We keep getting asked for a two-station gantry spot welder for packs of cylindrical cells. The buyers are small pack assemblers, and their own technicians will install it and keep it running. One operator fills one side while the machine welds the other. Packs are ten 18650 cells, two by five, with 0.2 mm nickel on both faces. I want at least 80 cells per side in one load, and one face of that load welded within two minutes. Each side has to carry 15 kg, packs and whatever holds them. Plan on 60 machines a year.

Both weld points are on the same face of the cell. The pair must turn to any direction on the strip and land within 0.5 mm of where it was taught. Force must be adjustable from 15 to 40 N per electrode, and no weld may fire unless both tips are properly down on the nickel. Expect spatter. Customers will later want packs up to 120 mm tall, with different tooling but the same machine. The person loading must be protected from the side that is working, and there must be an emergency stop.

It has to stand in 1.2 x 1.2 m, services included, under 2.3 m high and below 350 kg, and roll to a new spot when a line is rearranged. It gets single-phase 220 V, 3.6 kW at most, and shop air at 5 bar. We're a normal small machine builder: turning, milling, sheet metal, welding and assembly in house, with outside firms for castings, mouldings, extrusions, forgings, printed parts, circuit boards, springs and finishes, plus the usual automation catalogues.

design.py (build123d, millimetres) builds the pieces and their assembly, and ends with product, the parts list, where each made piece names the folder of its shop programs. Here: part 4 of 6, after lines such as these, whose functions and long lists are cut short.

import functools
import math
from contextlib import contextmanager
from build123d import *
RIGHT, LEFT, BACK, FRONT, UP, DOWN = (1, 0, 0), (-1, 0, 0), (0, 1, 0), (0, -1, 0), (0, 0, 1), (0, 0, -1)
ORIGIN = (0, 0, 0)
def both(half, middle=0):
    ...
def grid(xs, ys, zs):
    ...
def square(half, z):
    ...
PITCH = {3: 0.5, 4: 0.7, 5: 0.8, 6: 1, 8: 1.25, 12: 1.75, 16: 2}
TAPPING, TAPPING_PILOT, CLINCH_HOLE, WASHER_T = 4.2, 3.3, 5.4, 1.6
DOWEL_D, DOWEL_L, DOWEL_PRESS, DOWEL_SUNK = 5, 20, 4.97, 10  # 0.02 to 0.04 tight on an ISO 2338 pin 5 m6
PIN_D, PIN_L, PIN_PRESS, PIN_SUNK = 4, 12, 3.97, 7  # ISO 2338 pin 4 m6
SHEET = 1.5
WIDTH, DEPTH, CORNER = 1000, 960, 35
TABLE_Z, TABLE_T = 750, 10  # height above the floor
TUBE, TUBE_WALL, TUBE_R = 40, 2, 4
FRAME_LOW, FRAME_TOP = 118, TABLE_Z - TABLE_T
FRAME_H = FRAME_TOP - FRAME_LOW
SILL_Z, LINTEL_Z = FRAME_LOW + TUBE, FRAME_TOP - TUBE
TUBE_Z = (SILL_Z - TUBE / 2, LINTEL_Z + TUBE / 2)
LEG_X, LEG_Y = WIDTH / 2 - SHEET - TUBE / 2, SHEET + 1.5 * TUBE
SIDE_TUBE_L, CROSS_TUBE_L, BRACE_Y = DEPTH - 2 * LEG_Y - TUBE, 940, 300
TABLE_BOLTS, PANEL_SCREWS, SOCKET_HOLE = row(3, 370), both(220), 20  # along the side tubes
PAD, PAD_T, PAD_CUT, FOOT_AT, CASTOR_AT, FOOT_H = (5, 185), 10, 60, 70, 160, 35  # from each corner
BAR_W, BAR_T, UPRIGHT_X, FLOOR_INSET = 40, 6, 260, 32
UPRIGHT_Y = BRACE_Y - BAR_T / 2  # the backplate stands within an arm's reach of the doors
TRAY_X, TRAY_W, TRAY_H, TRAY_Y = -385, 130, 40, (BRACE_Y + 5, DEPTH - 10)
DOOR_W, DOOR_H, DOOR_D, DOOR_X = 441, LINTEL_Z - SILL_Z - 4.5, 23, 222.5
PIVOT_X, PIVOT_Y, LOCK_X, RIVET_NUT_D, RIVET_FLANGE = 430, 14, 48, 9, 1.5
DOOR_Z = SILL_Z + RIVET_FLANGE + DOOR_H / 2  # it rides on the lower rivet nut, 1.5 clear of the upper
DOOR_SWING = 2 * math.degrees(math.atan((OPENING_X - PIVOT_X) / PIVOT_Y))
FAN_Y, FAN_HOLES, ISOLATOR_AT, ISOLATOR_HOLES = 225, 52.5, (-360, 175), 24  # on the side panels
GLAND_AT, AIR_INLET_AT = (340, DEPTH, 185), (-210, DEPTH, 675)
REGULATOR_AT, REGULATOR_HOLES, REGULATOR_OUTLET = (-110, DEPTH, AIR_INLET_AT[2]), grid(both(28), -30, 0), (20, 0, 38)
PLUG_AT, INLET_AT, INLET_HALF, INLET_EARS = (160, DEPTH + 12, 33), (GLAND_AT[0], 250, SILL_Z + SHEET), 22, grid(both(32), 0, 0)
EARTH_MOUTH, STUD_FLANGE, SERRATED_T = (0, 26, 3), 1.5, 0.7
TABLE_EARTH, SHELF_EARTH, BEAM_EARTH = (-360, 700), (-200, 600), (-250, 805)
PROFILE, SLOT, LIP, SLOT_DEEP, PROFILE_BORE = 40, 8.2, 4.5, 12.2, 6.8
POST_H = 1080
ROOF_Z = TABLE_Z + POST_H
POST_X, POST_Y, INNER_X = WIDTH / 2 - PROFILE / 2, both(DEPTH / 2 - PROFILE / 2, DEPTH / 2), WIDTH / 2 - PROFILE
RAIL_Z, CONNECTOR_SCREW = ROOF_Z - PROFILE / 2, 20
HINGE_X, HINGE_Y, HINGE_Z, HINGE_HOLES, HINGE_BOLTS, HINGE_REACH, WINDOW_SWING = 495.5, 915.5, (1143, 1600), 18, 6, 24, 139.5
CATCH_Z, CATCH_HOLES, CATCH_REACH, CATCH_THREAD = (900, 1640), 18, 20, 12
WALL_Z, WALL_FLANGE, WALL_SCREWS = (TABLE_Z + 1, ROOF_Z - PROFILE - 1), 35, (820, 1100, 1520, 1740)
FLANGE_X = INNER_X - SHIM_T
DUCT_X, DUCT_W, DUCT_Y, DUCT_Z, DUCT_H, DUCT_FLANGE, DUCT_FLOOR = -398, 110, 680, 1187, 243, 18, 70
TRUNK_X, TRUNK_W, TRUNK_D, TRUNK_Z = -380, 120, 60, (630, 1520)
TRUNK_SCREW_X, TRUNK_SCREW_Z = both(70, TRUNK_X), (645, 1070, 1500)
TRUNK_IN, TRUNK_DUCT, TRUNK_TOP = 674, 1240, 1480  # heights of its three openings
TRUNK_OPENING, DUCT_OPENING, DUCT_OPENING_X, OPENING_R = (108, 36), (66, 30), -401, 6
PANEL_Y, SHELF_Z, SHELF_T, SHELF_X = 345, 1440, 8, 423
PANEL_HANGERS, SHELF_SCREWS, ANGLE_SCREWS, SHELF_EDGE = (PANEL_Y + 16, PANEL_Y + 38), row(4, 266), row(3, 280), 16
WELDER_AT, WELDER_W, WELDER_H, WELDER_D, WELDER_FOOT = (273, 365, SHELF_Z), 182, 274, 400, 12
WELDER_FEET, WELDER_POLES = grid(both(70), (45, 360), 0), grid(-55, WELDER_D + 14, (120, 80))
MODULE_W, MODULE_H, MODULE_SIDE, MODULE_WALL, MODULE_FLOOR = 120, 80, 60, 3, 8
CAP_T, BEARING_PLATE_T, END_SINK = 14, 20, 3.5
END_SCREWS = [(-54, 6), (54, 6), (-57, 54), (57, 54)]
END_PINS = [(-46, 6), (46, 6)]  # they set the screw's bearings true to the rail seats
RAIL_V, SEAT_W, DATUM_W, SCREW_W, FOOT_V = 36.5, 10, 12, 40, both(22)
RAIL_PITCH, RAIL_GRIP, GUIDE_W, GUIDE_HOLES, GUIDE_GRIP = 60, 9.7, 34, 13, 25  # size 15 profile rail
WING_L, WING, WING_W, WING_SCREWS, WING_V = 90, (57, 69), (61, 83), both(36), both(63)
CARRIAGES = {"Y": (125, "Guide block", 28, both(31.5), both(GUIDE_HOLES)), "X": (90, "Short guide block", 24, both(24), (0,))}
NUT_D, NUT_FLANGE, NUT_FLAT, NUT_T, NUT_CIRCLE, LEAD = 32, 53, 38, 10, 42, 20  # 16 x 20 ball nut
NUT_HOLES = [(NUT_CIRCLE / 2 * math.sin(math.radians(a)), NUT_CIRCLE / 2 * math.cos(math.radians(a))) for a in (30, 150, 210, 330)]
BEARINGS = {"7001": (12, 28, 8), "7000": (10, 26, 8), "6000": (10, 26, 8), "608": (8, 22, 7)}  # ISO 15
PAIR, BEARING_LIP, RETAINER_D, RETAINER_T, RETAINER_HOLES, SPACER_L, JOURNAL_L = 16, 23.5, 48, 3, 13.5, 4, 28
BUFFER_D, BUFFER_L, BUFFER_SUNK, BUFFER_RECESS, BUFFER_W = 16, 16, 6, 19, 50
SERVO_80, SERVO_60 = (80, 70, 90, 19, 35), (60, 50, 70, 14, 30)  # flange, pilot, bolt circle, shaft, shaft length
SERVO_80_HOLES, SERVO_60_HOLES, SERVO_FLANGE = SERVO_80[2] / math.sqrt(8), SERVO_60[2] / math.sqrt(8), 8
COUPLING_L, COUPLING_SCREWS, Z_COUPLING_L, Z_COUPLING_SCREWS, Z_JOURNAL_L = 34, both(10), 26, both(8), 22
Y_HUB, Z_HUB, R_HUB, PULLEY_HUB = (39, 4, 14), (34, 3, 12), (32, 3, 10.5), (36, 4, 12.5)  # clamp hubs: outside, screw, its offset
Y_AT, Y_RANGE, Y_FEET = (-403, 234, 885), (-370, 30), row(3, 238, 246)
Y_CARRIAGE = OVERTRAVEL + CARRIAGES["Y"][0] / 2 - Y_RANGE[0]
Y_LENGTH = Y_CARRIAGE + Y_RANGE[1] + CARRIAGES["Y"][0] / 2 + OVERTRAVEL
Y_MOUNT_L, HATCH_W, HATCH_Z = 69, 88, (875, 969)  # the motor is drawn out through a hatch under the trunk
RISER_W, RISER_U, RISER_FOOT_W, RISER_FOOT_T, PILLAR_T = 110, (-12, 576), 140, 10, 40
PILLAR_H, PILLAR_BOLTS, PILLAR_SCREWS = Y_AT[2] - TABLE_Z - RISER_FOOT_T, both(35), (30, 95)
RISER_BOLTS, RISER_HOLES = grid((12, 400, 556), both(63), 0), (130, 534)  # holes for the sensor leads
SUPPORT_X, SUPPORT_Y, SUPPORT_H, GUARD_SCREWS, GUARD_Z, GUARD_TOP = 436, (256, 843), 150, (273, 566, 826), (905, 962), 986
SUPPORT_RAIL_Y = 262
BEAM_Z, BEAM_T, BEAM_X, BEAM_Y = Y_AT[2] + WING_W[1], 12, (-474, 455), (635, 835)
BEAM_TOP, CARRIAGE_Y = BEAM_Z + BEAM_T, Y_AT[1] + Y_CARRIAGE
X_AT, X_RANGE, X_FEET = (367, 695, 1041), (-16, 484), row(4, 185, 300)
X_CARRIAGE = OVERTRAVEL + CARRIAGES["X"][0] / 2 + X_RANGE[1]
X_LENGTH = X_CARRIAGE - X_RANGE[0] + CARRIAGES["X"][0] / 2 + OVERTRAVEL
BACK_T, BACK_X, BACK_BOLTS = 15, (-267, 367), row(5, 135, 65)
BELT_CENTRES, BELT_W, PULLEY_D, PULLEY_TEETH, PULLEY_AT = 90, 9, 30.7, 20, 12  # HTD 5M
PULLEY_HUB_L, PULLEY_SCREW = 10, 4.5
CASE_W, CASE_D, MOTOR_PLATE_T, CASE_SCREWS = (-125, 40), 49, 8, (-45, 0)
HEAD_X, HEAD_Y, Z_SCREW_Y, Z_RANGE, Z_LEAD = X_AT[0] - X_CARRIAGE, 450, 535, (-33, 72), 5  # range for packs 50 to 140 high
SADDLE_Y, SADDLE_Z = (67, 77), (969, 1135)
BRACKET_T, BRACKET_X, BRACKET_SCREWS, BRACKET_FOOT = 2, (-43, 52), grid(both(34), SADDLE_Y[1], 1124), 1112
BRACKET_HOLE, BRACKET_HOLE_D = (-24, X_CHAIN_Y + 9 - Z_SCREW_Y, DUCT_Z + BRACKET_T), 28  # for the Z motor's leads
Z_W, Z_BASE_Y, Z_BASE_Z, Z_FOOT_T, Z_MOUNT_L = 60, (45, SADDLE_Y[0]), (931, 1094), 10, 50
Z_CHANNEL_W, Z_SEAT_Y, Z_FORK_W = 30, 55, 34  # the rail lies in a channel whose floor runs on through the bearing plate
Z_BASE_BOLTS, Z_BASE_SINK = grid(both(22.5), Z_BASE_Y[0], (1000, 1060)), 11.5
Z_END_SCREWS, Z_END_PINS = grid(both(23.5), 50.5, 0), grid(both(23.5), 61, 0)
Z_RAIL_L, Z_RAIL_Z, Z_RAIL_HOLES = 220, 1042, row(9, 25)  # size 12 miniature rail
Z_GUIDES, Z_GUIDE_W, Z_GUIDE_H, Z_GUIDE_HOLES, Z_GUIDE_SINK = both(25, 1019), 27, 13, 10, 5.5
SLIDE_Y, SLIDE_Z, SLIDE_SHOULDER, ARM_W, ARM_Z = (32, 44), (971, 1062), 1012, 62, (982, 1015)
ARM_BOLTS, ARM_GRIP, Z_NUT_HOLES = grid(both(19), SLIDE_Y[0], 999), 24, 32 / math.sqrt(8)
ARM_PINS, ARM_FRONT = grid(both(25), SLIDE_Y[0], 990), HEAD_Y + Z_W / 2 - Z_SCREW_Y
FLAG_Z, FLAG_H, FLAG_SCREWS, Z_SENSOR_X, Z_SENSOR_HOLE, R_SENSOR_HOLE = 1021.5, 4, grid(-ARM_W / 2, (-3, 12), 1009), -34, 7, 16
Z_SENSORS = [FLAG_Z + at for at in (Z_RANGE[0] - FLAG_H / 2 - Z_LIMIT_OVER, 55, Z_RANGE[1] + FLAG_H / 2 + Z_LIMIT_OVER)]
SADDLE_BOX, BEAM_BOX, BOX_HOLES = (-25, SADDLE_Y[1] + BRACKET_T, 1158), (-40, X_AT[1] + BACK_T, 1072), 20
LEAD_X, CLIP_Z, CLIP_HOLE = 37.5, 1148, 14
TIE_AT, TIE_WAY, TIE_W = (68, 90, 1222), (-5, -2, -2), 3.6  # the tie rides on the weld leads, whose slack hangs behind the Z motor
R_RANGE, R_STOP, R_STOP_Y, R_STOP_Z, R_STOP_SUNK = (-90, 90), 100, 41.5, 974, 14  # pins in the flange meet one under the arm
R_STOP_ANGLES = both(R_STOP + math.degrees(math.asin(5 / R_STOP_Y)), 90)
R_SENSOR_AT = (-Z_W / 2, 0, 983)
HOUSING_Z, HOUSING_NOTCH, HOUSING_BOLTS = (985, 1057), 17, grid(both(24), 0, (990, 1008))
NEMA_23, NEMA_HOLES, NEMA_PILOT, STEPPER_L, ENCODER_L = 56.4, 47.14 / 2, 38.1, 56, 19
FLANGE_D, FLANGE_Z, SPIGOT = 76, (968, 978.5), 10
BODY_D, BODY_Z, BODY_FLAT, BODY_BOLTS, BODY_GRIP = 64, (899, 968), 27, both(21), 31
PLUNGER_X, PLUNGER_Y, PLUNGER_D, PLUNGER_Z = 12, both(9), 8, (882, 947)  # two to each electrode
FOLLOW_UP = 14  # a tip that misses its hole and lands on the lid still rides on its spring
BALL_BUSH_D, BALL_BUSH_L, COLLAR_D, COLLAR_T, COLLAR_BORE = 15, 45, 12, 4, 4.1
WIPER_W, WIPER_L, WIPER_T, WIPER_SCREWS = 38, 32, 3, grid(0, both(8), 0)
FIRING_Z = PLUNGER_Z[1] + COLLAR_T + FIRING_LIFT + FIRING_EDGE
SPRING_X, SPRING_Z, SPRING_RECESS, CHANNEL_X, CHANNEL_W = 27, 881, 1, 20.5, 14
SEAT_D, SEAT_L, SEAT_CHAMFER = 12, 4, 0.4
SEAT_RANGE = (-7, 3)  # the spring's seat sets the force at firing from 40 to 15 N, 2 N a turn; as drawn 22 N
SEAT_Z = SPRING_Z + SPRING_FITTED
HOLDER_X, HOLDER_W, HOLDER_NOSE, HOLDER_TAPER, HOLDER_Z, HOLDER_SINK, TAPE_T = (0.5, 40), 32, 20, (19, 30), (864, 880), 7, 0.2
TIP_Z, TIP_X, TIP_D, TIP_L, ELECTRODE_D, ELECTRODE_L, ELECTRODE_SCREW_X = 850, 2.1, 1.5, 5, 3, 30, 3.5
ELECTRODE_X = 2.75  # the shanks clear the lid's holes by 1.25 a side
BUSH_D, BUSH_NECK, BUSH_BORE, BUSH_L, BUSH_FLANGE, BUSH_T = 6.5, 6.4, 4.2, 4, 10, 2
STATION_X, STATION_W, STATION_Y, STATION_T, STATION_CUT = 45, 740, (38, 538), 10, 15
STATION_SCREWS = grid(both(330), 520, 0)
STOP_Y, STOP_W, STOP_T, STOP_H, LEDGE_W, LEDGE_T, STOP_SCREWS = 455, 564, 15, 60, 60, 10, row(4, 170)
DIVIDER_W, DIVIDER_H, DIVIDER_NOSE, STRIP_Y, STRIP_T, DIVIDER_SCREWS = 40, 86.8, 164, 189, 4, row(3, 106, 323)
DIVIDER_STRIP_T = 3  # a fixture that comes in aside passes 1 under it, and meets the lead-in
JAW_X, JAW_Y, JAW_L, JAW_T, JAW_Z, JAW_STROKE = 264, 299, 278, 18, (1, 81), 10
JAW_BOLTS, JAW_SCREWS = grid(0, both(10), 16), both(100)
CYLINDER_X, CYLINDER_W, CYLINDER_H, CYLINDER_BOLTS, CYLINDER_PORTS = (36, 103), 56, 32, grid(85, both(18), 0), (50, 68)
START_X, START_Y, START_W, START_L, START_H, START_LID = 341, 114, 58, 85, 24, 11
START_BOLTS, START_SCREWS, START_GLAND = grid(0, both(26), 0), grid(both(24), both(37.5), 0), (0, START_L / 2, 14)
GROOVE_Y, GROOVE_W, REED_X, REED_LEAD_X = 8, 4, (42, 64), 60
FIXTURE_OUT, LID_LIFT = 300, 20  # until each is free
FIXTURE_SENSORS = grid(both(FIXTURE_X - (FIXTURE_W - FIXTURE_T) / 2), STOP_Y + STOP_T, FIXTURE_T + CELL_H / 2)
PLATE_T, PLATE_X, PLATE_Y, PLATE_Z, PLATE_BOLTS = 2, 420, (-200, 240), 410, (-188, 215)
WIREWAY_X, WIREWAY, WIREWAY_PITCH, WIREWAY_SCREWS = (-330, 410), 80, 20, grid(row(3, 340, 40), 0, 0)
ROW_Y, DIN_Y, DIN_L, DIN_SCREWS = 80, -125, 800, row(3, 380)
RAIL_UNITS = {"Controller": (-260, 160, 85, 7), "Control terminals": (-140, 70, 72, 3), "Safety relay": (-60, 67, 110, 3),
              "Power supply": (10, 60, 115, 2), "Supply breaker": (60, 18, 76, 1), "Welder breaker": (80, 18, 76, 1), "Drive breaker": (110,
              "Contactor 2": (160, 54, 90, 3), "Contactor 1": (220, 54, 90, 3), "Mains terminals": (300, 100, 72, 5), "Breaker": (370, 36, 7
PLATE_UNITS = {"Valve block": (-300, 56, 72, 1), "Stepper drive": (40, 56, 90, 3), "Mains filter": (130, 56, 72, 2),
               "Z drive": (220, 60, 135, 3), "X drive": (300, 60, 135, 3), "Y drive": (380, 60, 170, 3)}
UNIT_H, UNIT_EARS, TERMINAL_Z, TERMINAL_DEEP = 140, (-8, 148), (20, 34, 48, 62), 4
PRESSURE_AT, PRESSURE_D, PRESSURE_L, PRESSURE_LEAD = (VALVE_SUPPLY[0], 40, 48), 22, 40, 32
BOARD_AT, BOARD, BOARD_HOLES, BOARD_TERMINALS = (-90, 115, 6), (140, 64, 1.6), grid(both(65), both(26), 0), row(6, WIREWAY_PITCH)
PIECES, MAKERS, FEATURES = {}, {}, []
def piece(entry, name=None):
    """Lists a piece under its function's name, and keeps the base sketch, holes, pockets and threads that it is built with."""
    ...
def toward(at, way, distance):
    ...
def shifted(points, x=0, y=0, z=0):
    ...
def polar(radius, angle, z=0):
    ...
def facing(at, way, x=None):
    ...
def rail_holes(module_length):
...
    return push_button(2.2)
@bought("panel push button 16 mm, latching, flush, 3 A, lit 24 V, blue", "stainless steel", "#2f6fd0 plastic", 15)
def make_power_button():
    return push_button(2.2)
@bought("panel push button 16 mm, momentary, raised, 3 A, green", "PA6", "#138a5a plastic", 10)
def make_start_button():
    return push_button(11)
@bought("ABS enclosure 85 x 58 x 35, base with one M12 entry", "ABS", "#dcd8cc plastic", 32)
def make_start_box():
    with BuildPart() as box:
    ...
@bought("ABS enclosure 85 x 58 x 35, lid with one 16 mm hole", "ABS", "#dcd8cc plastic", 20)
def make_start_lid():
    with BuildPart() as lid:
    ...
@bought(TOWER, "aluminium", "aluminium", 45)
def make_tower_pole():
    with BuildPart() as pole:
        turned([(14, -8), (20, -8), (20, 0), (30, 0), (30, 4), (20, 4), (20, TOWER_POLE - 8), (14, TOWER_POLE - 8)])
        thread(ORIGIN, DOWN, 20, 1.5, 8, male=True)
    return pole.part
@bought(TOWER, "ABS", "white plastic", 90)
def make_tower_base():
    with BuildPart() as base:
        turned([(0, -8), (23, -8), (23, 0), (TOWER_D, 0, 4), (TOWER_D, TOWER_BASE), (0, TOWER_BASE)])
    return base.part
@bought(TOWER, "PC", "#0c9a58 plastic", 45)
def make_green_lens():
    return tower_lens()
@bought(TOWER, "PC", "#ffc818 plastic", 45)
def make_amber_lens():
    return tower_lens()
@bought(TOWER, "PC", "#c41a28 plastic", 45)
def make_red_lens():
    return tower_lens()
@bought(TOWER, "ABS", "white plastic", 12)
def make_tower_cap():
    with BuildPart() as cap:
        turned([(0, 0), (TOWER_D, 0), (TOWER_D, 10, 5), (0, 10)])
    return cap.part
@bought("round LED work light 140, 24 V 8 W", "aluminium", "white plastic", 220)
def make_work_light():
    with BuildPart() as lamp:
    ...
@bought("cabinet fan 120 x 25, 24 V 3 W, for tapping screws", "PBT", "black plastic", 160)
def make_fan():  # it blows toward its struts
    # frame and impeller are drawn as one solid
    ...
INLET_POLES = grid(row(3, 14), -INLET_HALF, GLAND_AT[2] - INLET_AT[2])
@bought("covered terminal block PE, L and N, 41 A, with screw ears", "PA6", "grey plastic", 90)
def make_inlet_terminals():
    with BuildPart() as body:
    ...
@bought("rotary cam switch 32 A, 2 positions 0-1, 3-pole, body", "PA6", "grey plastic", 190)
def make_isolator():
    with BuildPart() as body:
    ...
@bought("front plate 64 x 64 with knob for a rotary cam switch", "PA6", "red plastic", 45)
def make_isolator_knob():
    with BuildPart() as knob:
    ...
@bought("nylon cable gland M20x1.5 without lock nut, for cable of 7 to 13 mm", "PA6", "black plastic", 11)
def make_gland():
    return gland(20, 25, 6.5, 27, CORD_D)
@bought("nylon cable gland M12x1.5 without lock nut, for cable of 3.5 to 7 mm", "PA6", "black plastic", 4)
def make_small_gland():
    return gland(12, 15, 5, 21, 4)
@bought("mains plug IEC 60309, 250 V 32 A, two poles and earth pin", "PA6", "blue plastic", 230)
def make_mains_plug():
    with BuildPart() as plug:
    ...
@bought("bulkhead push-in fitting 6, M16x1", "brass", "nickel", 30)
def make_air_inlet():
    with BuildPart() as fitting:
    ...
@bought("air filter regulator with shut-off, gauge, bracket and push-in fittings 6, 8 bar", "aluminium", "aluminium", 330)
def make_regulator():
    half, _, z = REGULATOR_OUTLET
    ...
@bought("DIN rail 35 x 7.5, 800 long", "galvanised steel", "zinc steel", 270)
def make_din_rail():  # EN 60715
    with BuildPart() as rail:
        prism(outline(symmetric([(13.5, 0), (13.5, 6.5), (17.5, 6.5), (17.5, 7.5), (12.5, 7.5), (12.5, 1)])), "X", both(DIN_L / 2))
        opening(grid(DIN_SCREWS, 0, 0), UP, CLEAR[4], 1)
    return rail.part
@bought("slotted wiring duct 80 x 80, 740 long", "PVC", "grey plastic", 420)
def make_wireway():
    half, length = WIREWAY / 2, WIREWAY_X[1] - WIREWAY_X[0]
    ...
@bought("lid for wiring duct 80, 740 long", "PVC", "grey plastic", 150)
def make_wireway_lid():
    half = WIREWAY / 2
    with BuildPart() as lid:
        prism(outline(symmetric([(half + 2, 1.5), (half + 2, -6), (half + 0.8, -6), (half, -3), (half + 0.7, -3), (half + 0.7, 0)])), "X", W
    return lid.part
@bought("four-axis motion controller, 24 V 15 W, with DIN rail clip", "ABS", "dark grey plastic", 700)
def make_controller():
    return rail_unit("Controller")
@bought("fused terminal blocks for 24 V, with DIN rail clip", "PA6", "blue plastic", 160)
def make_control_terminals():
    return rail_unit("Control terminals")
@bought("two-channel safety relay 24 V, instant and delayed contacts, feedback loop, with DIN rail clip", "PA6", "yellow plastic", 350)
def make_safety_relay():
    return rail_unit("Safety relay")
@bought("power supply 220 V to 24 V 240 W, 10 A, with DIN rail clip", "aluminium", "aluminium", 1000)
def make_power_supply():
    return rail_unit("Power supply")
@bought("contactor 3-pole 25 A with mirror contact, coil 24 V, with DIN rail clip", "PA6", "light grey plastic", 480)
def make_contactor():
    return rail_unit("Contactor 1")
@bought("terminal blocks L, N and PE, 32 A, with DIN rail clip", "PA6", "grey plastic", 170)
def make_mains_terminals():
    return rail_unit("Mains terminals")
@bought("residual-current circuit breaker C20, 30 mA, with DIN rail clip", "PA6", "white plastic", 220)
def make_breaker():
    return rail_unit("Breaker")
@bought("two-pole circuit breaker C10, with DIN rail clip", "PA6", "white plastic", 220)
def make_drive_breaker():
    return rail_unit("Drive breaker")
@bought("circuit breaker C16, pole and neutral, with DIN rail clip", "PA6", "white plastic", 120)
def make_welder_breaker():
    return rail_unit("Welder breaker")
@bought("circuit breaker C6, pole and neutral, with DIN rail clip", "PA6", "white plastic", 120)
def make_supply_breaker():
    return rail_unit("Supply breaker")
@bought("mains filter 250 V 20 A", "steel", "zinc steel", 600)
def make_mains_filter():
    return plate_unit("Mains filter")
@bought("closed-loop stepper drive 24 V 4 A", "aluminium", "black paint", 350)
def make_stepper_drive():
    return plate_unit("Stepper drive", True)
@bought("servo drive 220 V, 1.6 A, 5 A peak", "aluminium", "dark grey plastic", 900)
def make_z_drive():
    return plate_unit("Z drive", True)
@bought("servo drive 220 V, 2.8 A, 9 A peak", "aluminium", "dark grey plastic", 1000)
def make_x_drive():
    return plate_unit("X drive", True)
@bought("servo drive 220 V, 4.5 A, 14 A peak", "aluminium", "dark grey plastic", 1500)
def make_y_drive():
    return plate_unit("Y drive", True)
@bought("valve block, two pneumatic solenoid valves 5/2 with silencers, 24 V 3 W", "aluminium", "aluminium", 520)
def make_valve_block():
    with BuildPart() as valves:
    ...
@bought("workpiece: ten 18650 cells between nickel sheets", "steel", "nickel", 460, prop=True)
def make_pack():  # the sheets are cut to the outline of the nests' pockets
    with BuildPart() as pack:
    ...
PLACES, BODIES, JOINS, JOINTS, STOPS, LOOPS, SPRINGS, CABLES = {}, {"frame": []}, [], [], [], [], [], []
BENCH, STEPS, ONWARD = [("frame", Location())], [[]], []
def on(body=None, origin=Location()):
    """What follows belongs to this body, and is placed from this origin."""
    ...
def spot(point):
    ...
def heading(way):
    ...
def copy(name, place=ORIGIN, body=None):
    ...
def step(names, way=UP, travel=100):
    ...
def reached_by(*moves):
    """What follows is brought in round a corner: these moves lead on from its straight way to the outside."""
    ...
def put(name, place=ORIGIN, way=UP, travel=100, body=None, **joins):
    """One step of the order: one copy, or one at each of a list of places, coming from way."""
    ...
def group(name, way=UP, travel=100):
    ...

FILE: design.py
def screws(kind, d, length, points, way, sink=0):
    """Screws that are driven along way, their heads sink below the points.

    Set screws, and all screws of the gantry that carry no current, go in with medium-strength thread locker."""
    size, back = f"{d}x{length}", tuple(-Vector(way))
    name = f"{kind} {size}" if d == TAPPING else f"{kind} M{size}"
    if name not in PIECES:
        piece({"bought": STANDARDS[kind] + size}, name)(functools.partial(make_screw, kind, d, length))
    return put(name, [facing(toward(p, way, sink), back) for p in points], back, length + max(sink, 0) + 3)


def clamp_screw(hub, z):
    """Draws a slit hub shut on a shaft along z."""
    _, m, offset = hub
    screws("Cap screw", m, 2 * m + 4, [(45, -offset, z)], LEFT, 45 - m)


def pins(points, out, seat, pair=("Small dowel", "Small diamond pin"), depth=PIN_SUNK):
    """A dowel and a diamond pin that are pressed into a face and stand out of it, the diamond's lands square to the line between the two."""
    line = Vector(points[1]) - Vector(points[0])
    for name, at in zip(pair, points):
        put(name, facing(toward(at, out, -depth), out, line), out, 3 * depth, press=seat)


def joint(name, kind, parent, child, at, axis, span=None, **more):
    JOINTS.append({"name": name, "type": kind, "on": parent, "moves": child, "at": spot(at), "axis": heading(axis),
                   **({"range": list(span)} if span else {}), **more})


def bearing(number, z, turning, way=UP):
    step([copy(f"Outer ring {number}", (0, 0, z)), copy(f"Inner ring {number}", (0, 0, z), turning)], way, 60)


def retained_pair(number, turning):
    """Two angular contact bearings, back to back under their retainer; the housing's face is z = 0."""
    for z in (-PAIR, -PAIR / 2):
        bearing(number, z, turning)
    put("Retainer", travel=50)
    screws("Countersunk screw", 3, 10, square(RETAINER_HOLES, RETAINER_T), DOWN)


CORNERS = [Pos(x * WIDTH / 2, y * DEPTH) * Rot(Z=turn) for x, y, turn in ((-1, 0, 0), (1, 0, 90), (1, 1, 180), (-1, 1, 270))]
SIDES = {"left": -1, "right": 1}
PLATE = facing((0, UPRIGHT_Y - PLATE_T, PLATE_Z), FRONT, RIGHT)
Y_MODULE, X_MODULE = facing(Y_AT, UP, BACK), facing(X_AT, FRONT, LEFT)
Z_UNIT, HEAD_AXIS, STATION = Pos(HEAD_X, Z_SCREW_Y), Pos(HEAD_X, HEAD_Y), Pos(STATION_X, 0, TABLE_Z + STATION_T)


def drive_end(length):
    return facing((length + BEARING_PLATE_T, 0, SCREW_W), RIGHT, BACK)


def side_wall(s):
    return facing((s * (WIDTH / 2 - SHEET), DEPTH / 2, FRAME_LOW + FRAME_H / 2), (s, 0, 0), (0, s, 0))


Y_MOTOR_AT = Y_MODULE * drive_end(Y_LENGTH) * facing((0, 0, Y_MOUNT_L), DOWN, LEFT)
X_MOTOR_AT = X_MODULE * drive_end(X_LENGTH) * Pos(0, -BELT_CENTRES)
Z_MOTOR_AT = Z_UNIT * facing((0, 0, Z_BASE_Z[1] + BEARING_PLATE_T + Z_MOUNT_L), DOWN, RIGHT)
R_MOTOR_AT = HEAD_AXIS * facing((0, 0, HOUSING_Z[1]), DOWN, BACK)
TIE = Z_UNIT * facing(TIE_AT, TIE_WAY, BACK)
Y_COUPLING_AT, Z_COUPLING_AT = Y_MOUNT_L - SERVO_80[4] - 1, Z_MOUNT_L - SERVO_60[4] - 1


def lug_place(at, out, mouth):
    return facing(at, out, Vector(mouth).cross(Vector(out)))


# Earth points, on the pieces that mains wiring passes: a welded stud on steel, masked from the powder, and a screw in aluminium
STUDS = {"frame": lug_place((428, 160, SILL_Z + SHEET), UP, BACK),
         "inlet": lug_place((INLET_AT[0] + INLET_POLES[0][0], 130, SILL_Z + SHEET), UP, BACK),
         "backplate": lug_place((320, UPRIGHT_Y - PLATE_T, 224), FRONT, RIGHT),
         "trunk": lug_place((TRUNK_X + 46, DEPTH + TRUNK_D - SHEET, 840), FRONT, DOWN),
         "roof": lug_place((-300, 850, ROOF_Z), DOWN, FRONT),
         "rear wall": lug_place((-250, DEPTH - SHEET, 1600), FRONT, DOWN),
         "control panel": lug_place((-300, PANEL_Y + SHEET, 1600), BACK, DOWN),
         "saddle": lug_place((HEAD_X - 20, 670, DUCT_Z), DOWN, BACK),
         **{f"{side} panel": lug_place((s * (WIDTH / 2 - SHEET), 440, 380), (-s, 0, 0), FRONT) for side, s in SIDES.items()},
         **{f"{side} door": lug_place((s * 370, SHEET, 260), BACK, DOWN) for side, s in SIDES.items()},
         **{f"{side} sill": lug_place((s * 385, 150, SILL_Z + SHEET), UP, FRONT) for side, s in SIDES.items()}}
EARTH_SCREWS = {"table": lug_place((*TABLE_EARTH, FRAME_TOP), DOWN, BACK), "shelf": lug_place((*SHELF_EARTH, SHELF_Z), UP, BACK),
                "beam": lug_place((*BEAM_EARTH, BEAM_TOP), UP, LEFT)}
REGULATOR = facing(REGULATOR_AT, BACK, LEFT)


def earth_stud(point, sheet):
    with on(origin=BENCH[-1][1].inverse() * STUDS[point]):
        put("Earth stud", weld=sheet)
        put("Earth lug", (0, 0, STUD_FLANGE))
        put("Earth nut", (0, 0, STUD_FLANGE + 1))


def earth_screw(point):
    with on(origin=BENCH[-1][1].inverse() * EARTH_SCREWS[point]):
        put("Serrated washer")
        put("Earth lug", (0, 0, SERRATED_T))
        screws("Button screw", 6, 8, [(0, 0, SERRATED_T + 1)], DOWN)


def weld_lug():
    put("Lug", travel=30)
    put("Wave washer", (0, 0, 3), travel=30)
    screws("Button screw", 8, 12, [(0, 0, 3.5)], DOWN)


def fit_cabinet():
    """The frame, its floor and both skins are MIG welded, then powder coated as one."""
    def side_tube(s, z):
        return Pos(s * LEG_X, DEPTH / 2, z) * Rot(Z=90 - 90 * s)

    def cross_tube(rear, top):
        return Pos(0, both(DEPTH / 2 - SHEET - TUBE / 2, DEPTH / 2)[rear], TUBE_Z[top]) * Rot(Z=180 * rear) * Rot(Y=180 * top)

    ends = (FRONT, BACK)
    first = put("Side tube", side_tube(-1, TUBE_Z[0]))
    left = [put("Leg", (-LEG_X, y, FRAME_LOW), way, weld=first) for y, way in zip((LEG_Y, DEPTH - LEG_Y), ends)]
    sills = [put("Cross tube", cross_tube(k, 0), ends[k], weld=left[k]) for k in (0, 1)]
    right = [put("Leg", (LEG_X, y, FRAME_LOW), RIGHT, weld=sill) for y, sill in zip((LEG_Y, DEPTH - LEG_Y), sills)]
    second = put("Side tube", side_tube(1, TUBE_Z[0]), RIGHT, weld=right)
    for corner, tubes in zip(CORNERS, ((first, sills[0]), (second, sills[0]), (second, sills[1]), (first, sills[1]))):
        put("Foot pad", corner * Pos(Z=FRAME_LOW), DOWN, weld=tubes)
    floor = put("Cabinet floor", (0, DEPTH / 2, SILL_Z), UP, 620, weld=[first, second, *sills])
    for point in ("frame", "inlet", "left sill", "right sill"):
        earth_stud(point, floor)
    lintels = [put("Cross tube", cross_tube(k, 1), ends[k], weld=[left[k], right[k]]) for k in (0, 1)]
    tops = [put("Side tube", side_tube(s, TUBE_Z[1]), weld=legs) for s, legs in ((-1, left), (1, right))]
    brace = put("Brace", (0, BRACE_Y, TUBE_Z[1]), weld=tops)
    put("Cable tray", (TRAY_X, 0, LINTEL_Z), BACK, 750, weld=[brace, lintels[1]])
    put("Mullion", (0, DOOR_D, SILL_Z), FRONT, weld=[sills[0], lintels[0]])
    put("Upright", grid(both(UPRIGHT_X), UPRIGHT_Y, PLATE_Z), BACK, 750, weld=[floor, brace])
    put("Front skin", (0, 0, FRAME_LOW), FRONT, weld=[sills[0], lintels[0]])
    with group("rear skin", BACK):
        rear = put("Rear skin", Pos(0, DEPTH, FRAME_LOW) * Rot(Z=180), weld=[sills[1], lintels[1]])
        put("Clinch nut", [facing(p, FRONT) for p in SKIN_NUTS], FRONT, press=rear)
    under = FRAME_LOW - PAD_T
    for k, corner in enumerate(CORNERS):
        with on(origin=corner), group(f"foot {k + 1}", DOWN, 50):
            put("Foot", (FOOT_AT, FOOT_AT, 0))
            put("Foot nut", facing((FOOT_AT, FOOT_AT, under), DOWN))
    put("Castor", [corner * Pos(CASTOR_AT, CASTOR_AT, under) for corner in CORNERS], DOWN, 50)
    put("Rivet nut", grid(both(PIVOT_X), PIVOT_Y, SILL_Z), UP, 20, crimp=sills[0])
    put("Rivet nut", [facing(p, DOWN) for p in grid(both(PIVOT_X), PIVOT_Y, LINTEL_Z)], DOWN, 20, crimp=lintels[0])
    for name, nut, at in (("Gland", "Gland nut", GLAND_AT), ("Air inlet", "Panel nut", AIR_INLET_AT)):
        put(name, facing(at, BACK), BACK, 40)
        put(nut, facing(toward(at, FRONT, SHEET), FRONT), FRONT, 25)
    put("Trunk grommet", facing((TRUNK_X, DEPTH, TRUNK_IN), BACK, LEFT), BACK, snap=rear)
    with on(origin=REGULATOR):
        put("Regulator")
        screws("Button screw", 4, 8, REGULATOR_HOLES, DOWN, -3)
    put("Mains plug", facing(PLUG_AT, LEFT, FRONT), BACK)
    with on(origin=Pos(INLET_AT)):
        put("Inlet terminals", travel=620)
        screws("Tapping screw", TAPPING, 9.5, INLET_EARS, DOWN, -3)
    with group("table"):
        table = put("Table", (0, 0, TABLE_Z))
        earth_screw("table")
    for s in (-1, 1):
        bolts = shifted(grid(s * LEG_X, TABLE_BOLTS, TABLE_Z), y=DEPTH / 2)
        screws("Countersunk screw", 8, 25, bolts, DOWN)
        with reached_by((s * 100, 0, 0)):
            put("Table nut", [facing((x, y, FRAME_TOP - TUBE_WALL), DOWN) for x, y, _ in bolts], DOWN, 50)
    put("Table grommet", shifted(table_holes(), z=TABLE_Z), snap=table)
    fit_backplate()


def fit_doors_and_panels():
    for side, s in SIDES.items():
        door, lock = f"{side} door", f"{side} lock"
        with on(door), group(door, FRONT):
            leaf = put("Door", Pos(s * DOOR_X, 0, DOOR_Z) * Rot(Y=90 - 90 * s))
            earth_stud(door, leaf)
            with on(origin=facing((s * LOCK_X, 0, DOOR_Z), FRONT, (-s, 0, 0))):
                step([copy("Lock barrel"), copy("Lock plug", body=lock)])
                put("Barrel nut", facing((0, 0, -SHEET), DOWN), DOWN, 40)
        with reached_by((-s * 20, 100, 0), (s * 200, 0, 0)):
            put("Door pivot", (s * PIVOT_X, PIVOT_Y, SILL_Z + RIVET_FLANGE), UP, 25)
            put("Door pivot", facing((s * PIVOT_X, PIVOT_Y, LINTEL_Z - RIVET_FLANGE), DOWN), DOWN, 25)
        joint(door, "hinge", "frame", door, (s * PIVOT_X, PIVOT_Y, DOOR_Z), (0, 0, s), (0, round(DOOR_SWING, 1)), after={lock: 90})
        STOPS.extend([{"joint": door, "at": 0, "between": [leaf, "Mullion-1"]},
                      {"joint": door, "at": round(DOOR_SWING, 1), "between": [leaf, "Front skin-1"]}])
        with on(lock, facing((s * LOCK_X, 0, DOOR_Z), FRONT, (-s, 0, 0))), reached_by((0, 80, 0), (s * 600, 0, 0)):
            put("Lock cam", way=DOWN, travel=30)
            screws("Button screw", 4, 10, [(0, 0, -32.2)], UP)
            joint(lock, "hinge", door, lock, ORIGIN, UP, (0, 90))
    for side, s in SIDES.items():
        with on(origin=side_wall(s)):
            with group(f"{side} panel"):
                earth_stud(f"{side} panel", put(f"{side.capitalize()} panel"))
                with on(origin=Pos(X=fan_place(s))):
                    put("Fan", facing(ORIGIN, DOWN, RIGHT) if side == "left" else (0, 0, -25), DOWN)  # in on the left, out on the right
                    screws("Tapping screw", TAPPING, 13, square(FAN_HOLES, SHEET), DOWN)
                if side == "right":
                    put("Isolator", (*ISOLATOR_AT, 0), DOWN)
                    put("Isolator knob", (*ISOLATOR_AT, SHEET))
                    screws("Button screw", 4, 16, shifted(square(ISOLATOR_HOLES, SHEET + 6), *ISOLATOR_AT), DOWN)
            screws("Tapping screw", TAPPING, 13, grid(PANEL_SCREWS, both((FRAME_H - TUBE) / 2), SHEET), DOWN)


def fit_backplate():
    with on(origin=PLATE):
        with reached_by((-WIDTH, 0, 0)), group("backplate", UP, 20):  # wired on a bench, and brought in from the side
            plate = put("Backplate")
            earth_stud("backplate", plate)
            put("Standoff", shifted(BOARD_HOLES, *BOARD_AT[:2], -PLATE_T), DOWN, 20, press=plate)
            put("Output board", BOARD_AT)
            screws("Button screw", 3, 8, shifted(BOARD_HOLES, *BOARD_AT), DOWN, -BOARD[2])
            duct = put("Wireway")
            screws("Tapping screw", TAPPING, 9.5, WIREWAY_SCREWS, DOWN, -2)
            rail = put("Din rail", (0, DIN_Y, 0))
            screws("Tapping screw", TAPPING, 9.5, grid(DIN_SCREWS, DIN_Y, 1), DOWN)
            for name, (x, *_) in RAIL_UNITS.items():
                put(name.rstrip(" 12"), (x, DIN_Y, 0), RIGHT, 800, clamp=rail)  # each clips on and off from the front by its own latch
            for name, (x, *_) in PLATE_UNITS.items():
                put(name, (x, ROW_Y, 0), UP, 200)
                screws("Tapping screw", TAPPING, 9.5, shifted(grid(x, UNIT_EARS, 3), y=ROW_Y), DOWN)
            with on(origin=Pos(PLATE_UNITS["Valve block"][0], ROW_Y)):
                STEPS[-1].append({"put": [copy("Pressure sensor", facing(PRESSURE_AT, RIGHT))], "path": [[10, 0, 0], [0, -200, 0]]})
            put("Wireway lid", (0, 0, WIREWAY), snap=duct)
        screws("Button screw", 6, 8, grid(both(UPRIGHT_X), PLATE_BOLTS, 0), DOWN)


def fit_rail(name, length, v, w):
    put(name, (0, v, w))
    screws("Cap screw", 4, 16, grid(rail_holes(length), v, w + RAIL_GRIP), DOWN)


def fit_module(axis, moving, length, at, feet, sensors):
    """One ball screw module, from its body to its cover."""
    turning, (_, guide, _, guide_places, _) = f"{axis.lower()} screw", CARRIAGES[axis]
    with group(f"{axis} body"):
        body = put(f"{axis} body")
        pins([(0, *p) for p in END_PINS], LEFT, body)
        pins([(length, *p) for p in END_PINS], RIGHT, body)
        put("Axis sensor", sensors, DOWN, 30)
    screws("Cap screw", 6, 20, grid(feet, FOOT_V, MODULE_FLOOR), DOWN)
    for v in both(RAIL_V):  # each is pushed against its shoulder as it is tightened
        fit_rail(f"{axis} rail", length, v, SEAT_W)
    nut = facing((at + nut_seat(axis), 0, SCREW_W), RIGHT, BACK)
    with on(moving):
        for u in guide_places:
            put(guide, grid(at + u, both(RAIL_V), SEAT_W), RIGHT, 200)
        carriage = put("Carriage" if axis == "Y" else "Short carriage", (at, 0, 0))
        screws("Cap screw", 4, 30, shifted(guide_screws(axis), at), DOWN)
        screw, _ = step([copy(f"{axis} screw", drive_end(length) * Pos(Z=-PAIR), turning), copy(f"{axis} nut", nut)], RIGHT, length + 50)
        with on(origin=nut):
            screws("Cap screw", 4, 20, [(x, y, NUT_T) for x, y in NUT_HOLES], DOWN)
        pins(grid(at, WING_V, WING_W[1]), UP, carriage, ("Dowel", "Diamond pin"), DOWEL_SUNK)
    plate = put("Bearing plate", (length, 0, 0), RIGHT)
    screws("Cap screw", 3, 25, [(length + BEARING_PLATE_T, *p) for p in END_SCREWS], LEFT, END_SINK)
    with on(origin=drive_end(length)):
        retained_pair("7001", turning)
        put("Spacer", body=turning)
        put("Lock nut", (0, 0, SPACER_L), body=turning)
    with on(origin=facing((0, 0, SCREW_W), LEFT)):
        bearing("6000", 0, turning)
        put("Circlip", (0, 0, BEARINGS["6000"][2]), UP, 20, turning, snap=screw)
    cap = put("End cap", way=LEFT)
    screws("Button screw", 3, 25, [(-CAP_T, *p) for p in END_SCREWS], RIGHT)
    for u, out, seat in ((-BUFFER_SUNK, RIGHT, cap), (length + BUFFER_SUNK, LEFT, plate)):
        with reached_by([100 * v for v in heading(UP)]):
            put("End buffer", [facing(p, out) for p in grid(u, both(RAIL_V), BUFFER_W)], out, 12, glue=seat)
    put(f"{axis} cover")
    screws("Button screw", 4, 10, cover_screws(length), DOWN)


def fit_y_axis():
    with on(origin=Y_MODULE):
        with on(origin=Pos(Z=TABLE_Z - Y_AT[2])):
            with group("riser"):
                put("Riser foot")
                put("Pillar", grid(Y_FEET, 0, RISER_FOOT_T))
                screws("Countersunk screw", 6, 20, grid(Y_FEET, PILLAR_BOLTS, 0), UP)
                for s in (-1, 1):
                    put("Riser side", (0, s * (RISER_W - SHEET) / 2, RISER_FOOT_T), (0, s, 0))
                    screws("Button screw", 4, 10, shifted(grid(Y_FEET[::2], s * RISER_W / 2, PILLAR_SCREWS), z=RISER_FOOT_T), (0, -s, 0))
            screws("Cap screw", 6, 18, RISER_BOLTS, DOWN, -RISER_FOOT_T)
        fit_module("Y", "beam", Y_LENGTH, Y_CARRIAGE, Y_FEET, Y_SENSORS)
        joint("y", "slide", "frame", "beam", (Y_CARRIAGE, 0, SCREW_W), RIGHT, Y_RANGE)
        with on(origin=drive_end(Y_LENGTH)):
            joint("y screw", "hinge", "frame", "y screw", (0, 0, -PAIR / 2), UP)
            with on("y screw"):
                put("Y coupling", (0, 0, Y_COUPLING_AT), clamp=["Y screw-1", "Y rotor-1"])
                clamp_screw(Y_HUB, Y_COUPLING_AT + COUPLING_SCREWS[0])
    put("Support post", grid(SUPPORT_X, SUPPORT_Y, TABLE_Z))
    with reached_by((0, 0, -60), (200, 0, 0)):
        screws("Cap screw", 8, 25, grid(SUPPORT_X, SUPPORT_Y, FRAME_TOP), UP)
    with on(origin=Pos(SUPPORT_X, 0, SUPPORT_Z)):
        put("Support beam")
        screws("Cap screw", 8, 40, grid(0, SUPPORT_Y, PROFILE / 2), DOWN, 15)
        with on(origin=facing((0, SUPPORT_RAIL_Y, PROFILE / 2), UP, BACK)):
            fit_rail("Y rail", Y_LENGTH, 0, 0)  # it follows the module: its screws are tightened one by one as the beam is run along
            put("Guide block", (CARRIAGE_Y - SUPPORT_RAIL_Y, 0, 0), RIGHT, 200, "beam")
    with on("beam", Pos(Z=BEAM_Z)):
        with group("beam"):
            put("Beam plate")
            earth_screw("beam")
            put("Beam back", (0, X_AT[1], BEAM_T))
            screws("Cap screw", 6, 16, grid(BACK_BOLTS, X_AT[1] + BACK_T / 2, 0), UP, 6.5)
        screws("Cap screw", 6, 16, shifted(grid(WING_V, WING_SCREWS, BEAM_T), Y_AT[0], CARRIAGE_Y), DOWN, 6.5)
        screws("Cap screw", 4, 12, shifted(square(GUIDE_HOLES, BEAM_T), SUPPORT_X, CARRIAGE_Y), DOWN, 4.5)


def fit_y_motor():
    """Through the hatch in the rear wall."""
    put("Y motor mount", Y_MODULE * drive_end(Y_LENGTH), BACK, 250)
    with on(origin=Y_MOTOR_AT):
        step([copy("Y motor"), copy("Y rotor", body="y screw")], DOWN, 250)
        screws("Cap screw", 5, 90, square(SERVO_80_HOLES, -SERVO_FLANGE), UP)
    with on("y screw", Y_MODULE * drive_end(Y_LENGTH)):
        clamp_screw(Y_HUB, Y_COUPLING_AT + COUPLING_SCREWS[1])


def fit_guards():
    for name, s in (("Inner guard", -1), ("Outer guard", 1)):
        with on(origin=Pos(SUPPORT_X + s * PROFILE / 2, 0, SUPPORT_Z)):
            put(name, way=(s, 0, 0))
            screws("Button screw", 5, 10, grid(s * SHEET, GUARD_SCREWS, 0), (-s, 0, 0))


BEAM_BOX_AT, SADDLE_BOX_AT = facing(BEAM_BOX, BACK, RIGHT), Z_UNIT * facing(SADDLE_BOX, BACK, LEFT)


def fit_x_axis():
    with on("beam", X_MODULE):
        fit_module("X", "saddle", X_LENGTH, X_CARRIAGE, X_FEET, X_SENSORS)
        joint("x", "slide", "beam", "saddle", (X_CARRIAGE, 0, SCREW_W), LEFT, X_RANGE)
        with on(origin=drive_end(X_LENGTH)):
            motor = Pos(0, -BELT_CENTRES)
            joint("x screw", "hinge", "beam", "x screw", (0, 0, -PAIR / 2), DOWN)
            joint("x rotor", "hinge", "beam", "x rotor", motor.position, DOWN)
            with group("X motor", UP, 250):
                put("Motor plate")
                step([copy("X motor", motor), copy("X rotor", motor, "x rotor")], DOWN)
                screws("Cap screw", 5, 16, shifted(square(SERVO_60_HOLES, -SERVO_FLANGE), y=-BELT_CENTRES), UP)
            put("Small washer", square(SERVO_80_HOLES, MOTOR_PLATE_T))
            screws("Cap screw", 5, 20, square(SERVO_80_HOLES, MOTOR_PLATE_T + 1), DOWN)
            with on(origin=Pos(Z=PULLEY_AT)):
                for name, body, place, shaft in (("Screw pulley", "x screw", Location(), "X screw-1"), ("Motor pulley", "x rotor", motor, "X rotor-1")):
                    with on(body, place * Rot(Z=180)):
                        put(name, clamp=shaft)
                        clamp_screw(PULLEY_HUB, PULLEY_SCREW)
                STEPS[-1].append({"put": [copy("Belt")], "in_place": "wound"})  # the endless belt goes on together with the second pulley
            put("Belt case")
            screws("Button screw", 3, 8, grid(-MODULE_W / 2, CASE_SCREWS, MOTOR_PLATE_T / 2), RIGHT)
    with on("beam", BEAM_BOX_AT):
        put("Junction box")
        screws("Button screw", 4, 10, grid(0, both(BOX_HOLES), 3), DOWN)


def fit_z_axis():
    with on("saddle", Z_UNIT):
        put("Saddle", way=FRONT)
        screws("Cap screw", 6, 16, shifted(grid(WING_SCREWS, SADDLE_Y[0], WING_V), z=X_AT[2]), BACK, 6.5)
        with group("chain bracket"):
            bracket = put("Chain bracket")
            earth_stud("saddle", bracket)
            put("Bracket grommet", BRACKET_HOLE, snap=bracket)
        screws("Button screw", 5, 10, BRACKET_SCREWS, FRONT, -BRACKET_T)
        put("Flat sensor", grid(Z_SENSOR_X, SADDLE_Y[0], Z_SENSORS), FRONT)
        screws("Button screw", 3, 16, grid(Z_SENSOR_X - Z_SENSOR_HOLE, SADDLE_Y[0] - 8, Z_SENSORS), BACK)
        with group("Z base", FRONT):
            base = put("Z base")
            pins(shifted(Z_END_PINS, z=Z_BASE_Z[0]), DOWN, base)
            pins(shifted(Z_END_PINS, z=Z_BASE_Z[1]), UP, base)
        screws("Cap screw", 5, 20, Z_BASE_BOLTS, BACK, Z_BASE_SINK)
        with on(origin=facing((0, Z_SEAT_Y, Z_RAIL_Z), FRONT, UP)):
            put("Z rail")  # pushed against its shoulder as it is tightened, as the slide plate is against both blocks
            screws("Cap screw", 3, 8, grid(Z_RAIL_HOLES, 0, 3.5), DOWN)
            for z in Z_GUIDES:
                put("Z guide block", (z - Z_RAIL_Z, 0, 0), RIGHT, 220, "slide")
        with on("slide"):
            pins(ARM_PINS, FRONT, put("Slide plate", way=FRONT))
            screws("Cap screw", 3, 8, z_guide_screws(SLIDE_Y[0]), BACK, Z_GUIDE_SINK)
            with group("Z screw", FRONT):
                arm = put("Head arm")
                put("Dowel", (0, HEAD_Y + R_STOP_Y - Z_SCREW_Y, ARM_Z[0] - 10), DOWN, 30, press=arm)
                screw, _ = step([copy("Z screw", (0, 0, Z_BASE_Z[1] + SHOULDER), "z screw"), copy("Z nut", facing((0, 0, ARM_Z[0]), DOWN, BACK))],
                                DOWN, 200)
                screws("Button screw", 4, 20, square(Z_NUT_HOLES, ARM_Z[0] - NUT_T), UP)
                put("Z flag", way=LEFT)
                screws("Button screw", 3, 8, FLAG_SCREWS, RIGHT, -SHEET)
            screws("Cap screw", 5, 35, shifted(ARM_BOLTS, y=-90), BACK, 90 - ARM_GRIP)
        plate = put("Z bearing plate", (0, 0, Z_BASE_Z[1]))
        with on(origin=Pos(Z=Z_BASE_Z[1] + BEARING_PLATE_T)):
            screws("Cap screw", 5, 25, Z_END_SCREWS, DOWN, 5.5)
            retained_pair("7000", "z screw")
            joint("z screw", "hinge", "saddle", "z screw", (0, 0, -PAIR / 2), UP)
            with on("z screw"):
                put("Z lock nut")
                put("Z coupling", (0, 0, Z_COUPLING_AT), clamp=["Z screw-1", "Z rotor-1"])
                clamp_screw(Z_HUB, Z_COUPLING_AT + Z_COUPLING_SCREWS[0])
            put("Z motor mount")
        with on(origin=facing((0, 0, Z_BASE_Z[0]), DOWN)):
            bearing("608", 0, "z screw")
            put("Z circlip", (0, 0, BEARINGS["608"][2]), UP, 20, "z screw", snap=screw)
        foot = put("Z foot", (0, 0, Z_BASE_Z[0]), DOWN, 50)
        screws("Cap screw", 5, 16, shifted(Z_END_SCREWS, z=Z_BASE_Z[0] - Z_FOOT_T), UP, 5.5)
        put("Buffer", [facing(p, DOWN) for p in grid(both(21), sum(SLIDE_Y) / 2, Z_BASE_Z[0])], UP, 20, glue=foot)
        put("Buffer", grid(both(21), 0, Z_BASE_Z[1]), DOWN, 20, glue=plate)
        joint("z", "slide", "saddle", "slide", (0, 0, ARM_Z[1]), UP, Z_RANGE)
    with on("saddle", SADDLE_BOX_AT):
        put("Junction box", travel=40)
        screws("Tapping screw", TAPPING, 9.5, grid(0, both(BOX_HOLES), 3), DOWN)
    with on("saddle", Z_MOTOR_AT):
        step([copy("Z motor"), copy("Z rotor", body="z screw")], DOWN)
        screws("Cap screw", 5, 70, square(SERVO_60_HOLES, -SERVO_FLANGE), UP)
    with on("z screw", Z_UNIT * Pos(Z=Z_BASE_Z[1] + BEARING_PLATE_T)):
        clamp_screw(Z_HUB, Z_COUPLING_AT + Z_COUPLING_SCREWS[1])


HOLDER_LUG = facing((HOLDER_X[1], 0, sum(HOLDER_Z) / 2), RIGHT, UP)

def fit_electrode(side, s, head_body, wiper):
    body, setting, turns = f"{side} electrode", f"{side} force", [round(360 * at / PITCH[5]) for at in SEAT_RANGE]
    with on(body, Rot(Z=90 - 90 * s)):
        stud = put("Force stud", (SPRING_X, 0, BODY_Z[1]), UP, 70, "head")  # with thread locker
        with on(setting):
            lock, _ = (put("Spring seat", (SPRING_X, 0, z), DOWN, 60) for z in (SEAT_Z + SEAT_L, SEAT_Z))
        spring = put("Spring", (SPRING_X, 0, SPRING_Z), DOWN, 60, "head")
        joint(setting, "screw", "head", setting, (SPRING_X, 0, SEAT_Z), UP, turns, pitch=PITCH[5], holds_by=[lock, stud])
        STOPS.append({"joint": setting, "at": turns[1], "between": [lock, head_body]})
        SPRINGS.append({"copy": spring, "from": [setting, spot((SPRING_X, 0, SEAT_Z))], "to": [body, spot((SPRING_X, 0, SPRING_Z))]})
        with group(f"{side} holder", DOWN, 70):
            with on(origin=Pos(Z=HOLDER_Z[0])):
                copper = put(f"{side.capitalize()} holder")
                put("Holder tape", (HOLDER_X[0], 0, 0), LEFT, 20, glue=copper)
                flange, _ = put("Insulator", grid(PLUNGER_X, PLUNGER_Y, HOLDER_H), UP, 20)
                put("Insulator", [facing(p, DOWN) for p in grid(PLUNGER_X, PLUNGER_Y, HOLDER_SINK)], DOWN, 20)
                put("Insulator", facing((SPRING_X, 0, SPRING_Z - HOLDER_Z[0]), DOWN), UP, 20, glue=copper)
                put("Electrode", (ELECTRODE_X, 0, TIP_Z - HOLDER_Z[0]), DOWN, 30)
                screws("Set screw", 4, 12, [(ELECTRODE_SCREW_X, -s * HOLDER_W / 2, HOLDER_H / 2)], (0, s, 0), (HOLDER_W - ELECTRODE_D) / 2 - 12)
            put("Plunger", grid(PLUNGER_X, PLUNGER_Y, PLUNGER_Z[0]))
            screws("Cap screw", 4, 20, grid(PLUNGER_X, PLUNGER_Y, HOLDER_Z[0]), UP, HOLDER_SINK - BUSH_T)  # tightened once both run in their bushes
        collar, _ = put("Stop collar", grid(PLUNGER_X, PLUNGER_Y, PLUNGER_Z[1]), UP, 30)
        screws("Button screw", 4, 12, grid(PLUNGER_X, PLUNGER_Y, BODY_Z[1]), DOWN, BODY_Z[1] - PLUNGER_Z[1] - COLLAR_T)
        with on(origin=HOLDER_LUG):
            weld_lug()
        joint(body, "slide", "head", body, (PLUNGER_X, PLUNGER_Y[0], BODY_Z[0] + BALL_BUSH_L / 2), UP, (0, FOLLOW_UP))
        STOPS.extend([{"joint": body, "at": 0, "between": [collar, head_body]}, {"joint": body, "at": FOLLOW_UP, "between": [flange, wiper]}])


def fit_head():
    with on("slide"), group("head", FRONT):
        with on(origin=HEAD_AXIS):
            joint("r", "hinge", "slide", "head", (0, 0, HOUSING_Z[0] + PAIR / 2), UP, R_RANGE)
            put("Spindle housing", (0, 0, HOUSING_Z[0]))
            put("Flat sensor", facing(R_SENSOR_AT, FRONT, DOWN), LEFT)
            screws("Button screw", 3, 16, [toward(R_SENSOR_AT, UP, R_SENSOR_HOLE)], RIGHT, -8)
            with on(origin=facing((0, 0, HOUSING_Z[0]), DOWN)):
                retained_pair("7001", "head")
            with on("head"):
                with group("electrode carrier", DOWN):
                    head_body = put("Head body", (0, 0, BODY_Z[0]))
                    put("Ball bush", plunger_places(BODY_Z[0]), DOWN, 50)
                    wiper = put("Wiper plate", (0, 0, BODY_Z[0] - WIPER_T), DOWN)
                    screws("Countersunk screw", 3, 10, shifted(WIPER_SCREWS, z=BODY_Z[0] - WIPER_T), UP)
                    for side, s in SIDES.items():
                        fit_electrode(side, s, head_body, wiper)
                    put("Firing sensor", [facing(p, FRONT) for p in grid(both(PLUNGER_X), BODY_FLAT, FIRING_Z)], BACK, 40)
                    with group("spindle"):
                        spindle = put("Spindle", (0, 0, FLANGE_Z[0]))
                        put("Home vane", (0, 0, FLANGE_Z[1]))
                        screws("Cap screw", 3, 10, shifted(VANE_SCREWS, z=FLANGE_Z[0]), UP, 3.5)
                        for angle in R_STOP_ANGLES:
                            out = polar(1, angle)
                            put("Dowel", facing(polar(FLANGE_D / 2 - R_STOP_SUNK, angle, R_STOP_Z), out), out, 30, press=spindle)
                    screws("Cap screw", 5, 40, grid(0, BODY_BOLTS, BODY_Z[0]), UP, BODY_Z[1] - BODY_Z[0] - BODY_GRIP)
                middle = HOUSING_Z[1] - 22
                put("Spacer", (0, 0, HOUSING_Z[0] + PAIR))
                put("Lock nut", (0, 0, HOUSING_Z[0] + PAIR + SPACER_L))
                put("R coupling", (0, 0, middle), clamp=[spindle, "R rotor-1"])
                clamp_screw(R_HUB, middle + COUPLING_SCREWS[0])
        step([copy("R motor", R_MOTOR_AT), copy("Encoder cap", R_MOTOR_AT), copy("R rotor", R_MOTOR_AT, "head")])
        with on(origin=HEAD_AXIS):
            screws("Cap screw", 4, 12, square(NEMA_HOLES, HOUSING_Z[1] + 5), DOWN)
            with on("head"):
                clamp_screw(R_HUB, middle + COUPLING_SCREWS[1])
    with on("slide", HEAD_AXIS):
        screws("Cap screw", 5, 55, HOUSING_BOLTS, BACK, -HOUSING_NOTCH)
    for s in (-1, 1):
        with on("saddle", Z_UNIT * Pos(Z=CLIP_Z) * Rot(Y=90 - 90 * s)):
            put("Lead clip", way=RIGHT, travel=40)
            screws("Button screw", 4, 8, [(Z_W / 2 + 1.5, CLIP_HOLE, 0)], LEFT)
    STEPS[-1].append({"put": [copy("Cable tie", TIE, "saddle")], "in_place": "tied"})


def clamp_place(s):
    return Pos(s * JAW_X, JAW_Y) * Rot(Z=90 - 90 * s)


def fit_stations():
    with on(origin=STATION):
        with group("station plate", FRONT, 600):
            put("Station plate")
            put("Divider")
            put("Back stop", (0, STOP_Y, 0))
            screws("Countersunk screw", 5, 20, guide_bolts(-STATION_T), UP)
            put("Fixture sensor", [facing(p, FRONT) for p in FIXTURE_SENSORS], BACK, 30)
            put("Stop ledge", (0, STOP_Y, STOP_H))
            screws("Countersunk screw", 4, 20, grid(STOP_SCREWS, STOP_Y + STOP_T / 2, STOP_H + LEDGE_T), DOWN)
            put("Divider strip", (0, 0, DIVIDER_H))
            screws("Countersunk screw", 4, 12, grid(0, DIVIDER_SCREWS, DIVIDER_H + DIVIDER_STRIP_T), DOWN)
        put("Washer", STATION_SCREWS)
        screws("Button screw", 6, 20, STATION_SCREWS, DOWN, -WASHER_T)
        for side, s in SIDES.items():
            jaw = f"{side} clamp"
            with group(jaw):
                with on(origin=clamp_place(s)):
                    cylinder, _ = step([copy("Cylinder"), copy("Cylinder yoke", body=jaw)])
                    put("Clamp sensor", (0, s * GROOVE_Y, 0), UP, 20, clamp=cylinder)
                    # the whole stroke is run only in an empty station: on a fixture the jaw stalls after JAW_GAP
                    joint(jaw, "slide", "frame", jaw, CYLINDER_RODS[1], LEFT, (0, JAW_STROKE),
                          **({"after": {"fixture": FIXTURE_OUT}} if side == "right" else {}))
                with on(jaw, clamp_place(s)):
                    put("Jaw", way=LEFT)
                    screws("Cap screw", 5, 20, JAW_BOLTS, RIGHT, 5.5)
                with on(jaw, Pos(s * (JAW_X + JAW_T / 2), JAW_Y, JAW_Z[1])):
                    put("Jaw strip")
                    screws("Countersunk screw", 4, 12, grid(0, JAW_SCREWS, STRIP_T), DOWN)
            with on(origin=Pos(s * START_X, START_Y)):
                put("Start box")
                screws("Button screw", 4, 20, START_BOLTS, DOWN, -2.5)
                with reached_by((0, 0, 150)):
                    put("Small gland", facing(START_GLAND, BACK, RIGHT), BACK, 12)
                    put("Small gland nut", facing(toward(START_GLAND, FRONT, 2.5), FRONT, RIGHT), FRONT, 12)
                with on(origin=Pos(Z=START_H + START_LID)):
                    with group(f"{side} start lid"):
                        put("Start lid", facing(ORIGIN, DOWN, RIGHT))
                        put("Start button")
                        put("Panel nut", facing((0, 0, -2.5), DOWN), DOWN, 40)
                    screws("Cap screw", 3, 16, START_SCREWS, DOWN, 3.5)
        screws("Cap screw", 5, 45, shifted(cylinder_bolts(), z=CYLINDER_H), DOWN, 5.5)


def slot_nuts(points, out, along, way, travel, name="Slot nut"):
    """Nuts under the lips of a slot, at points on the profile's face."""
    put(name, [facing(toward(p, out, -LIP), out, along) for p in points], way, travel)


def fit_hood():
    put("Post", [corner * Pos(PROFILE / 2, PROFILE / 2, TABLE_Z) for corner in CORNERS])
    screws("Cap screw", 8, 25, grid(both(POST_X), POST_Y, FRAME_TOP), UP)
    for s in (-1, 1):
        slot_nuts(grid(s * INNER_X, POST_Y[1], WALL_SCREWS), (-s, 0, 0), UP, UP, POST_H, "Spring nut")
        slot_nuts([p for z in HINGE_Z for p in grid(s * POST_X, DEPTH - PROFILE, both(HINGE_BOLTS, z))], FRONT, UP, UP, POST_H)
        slot_nuts([p for z in CATCH_Z for p in grid(s * POST_X, PROFILE, both(CATCH_HOLES, z))], BACK, UP, UP, POST_H)
    # each roof rail lies along its own x, with its inner face toward +y
    rails = [("front", (0, POST_Y[0]), 0), ("right", (POST_X, DEPTH / 2), 90), ("rear", (0, POST_Y[1]), 180), ("left", (-POST_X, DEPTH / 2), 270)]
    for side, at, turn in rails:
        half, h = DEPTH / 2 - PROFILE if side in SIDES else INNER_X, PROFILE / 2
        ends = [Pos(s * half, 0, -h) * Rot(Z=90 + 90 * s) for s in (-1, 1)]
        with on(origin=Pos(*at, RAIL_Z) * Rot(Z=turn)):
            with group(f"{side} roof rail"):
                rail = put("Side rail" if side in SIDES else "Cross rail")
                slot_nuts([(0, 0, h)], UP, RIGHT, RIGHT, WIDTH)
                if side in SIDES:
                    slot_nuts(grid([SIDES[side] * (y - DEPTH / 2) for y in PANEL_HANGERS], h, 0), BACK, RIGHT, RIGHT, WIDTH)
                if side == "front":
                    put("Slot strip", facing((0, 0.6 - h, 0), FRONT, RIGHT), FRONT, 20, snap=rail)
                for end, way in zip(ends, (LEFT, RIGHT)):
                    put("Corner connector", end, way, 50)
                    with on(origin=end):
                        screws("Set screw", 6, 10, [(CONNECTOR_SCREW, 0, 0)], UP, SLOT_DEEP - 10)
            for end in ends:
                with on(origin=end):
                    screws("Set screw", 6, 10, [(0, 0, -CONNECTOR_SCREW)], LEFT, SLOT_DEEP - 10)
    with group("rear wall", BACK, 350):  # stitch welded, then powder coated
        wall = put("Rear wall", (0, DEPTH, 0))
        put("Shelf angle", (0, DEPTH - SHEET, SHELF_Z - SHELF_T), FRONT, weld=wall)
        sides = put("Duct side", [Pos(DUCT_X + s * DUCT_W / 2, (DUCT_Y + DEPTH) / 2, DUCT_Z) * Rot(Z=90 + 90 * s) for s in (-1, 1)], FRONT, weld=wall)
        put("Duct front", (DUCT_X, DUCT_Y, DUCT_Z), FRONT, weld=sides)
        put("Clinch nut", [facing(p, FRONT) for p in grid(TRUNK_SCREW_X, DEPTH - SHEET, TRUNK_SCREW_Z[1:])], FRONT, press=wall)
        earth_stud("rear wall", wall)
        put("Duct grommet", facing((DUCT_OPENING_X, DEPTH, TRUNK_DUCT), BACK, LEFT), BACK, snap=wall)
        put("Trunk grommet", facing((TRUNK_X, DEPTH, TRUNK_TOP), BACK, LEFT), BACK, snap=wall)
    for s in (-1, 1):
        with reached_by((s * 100, 0, 0)):
            put("Shim", [facing(p, (-s, 0, 0), FRONT) for p in grid(s * INNER_X, POST_Y[1], WALL_SCREWS)], FRONT, 40)
        with reached_by((370 - s * (FLANGE_X - 15), 0, 0), (0, -60, 0), (0, 0, POST_H)):
            screws("Button screw", 5, 12, grid(s * FLANGE_X, POST_Y[1], WALL_SCREWS), (s, 0, 0), -SHEET)
    fit_y_motor()
    with group("trunk", BACK):
        earth_stud("trunk", put("Trunk", (TRUNK_X, DEPTH, 0)))
    screws("Button screw", 4, 6, grid(TRUNK_SCREW_X, DEPTH + SHEET, TRUNK_SCREW_Z), FRONT)


def welder_lugs():
    return [facing(p, BACK, LEFT) for p in shifted(WELDER_POLES, *WELDER_AT)]
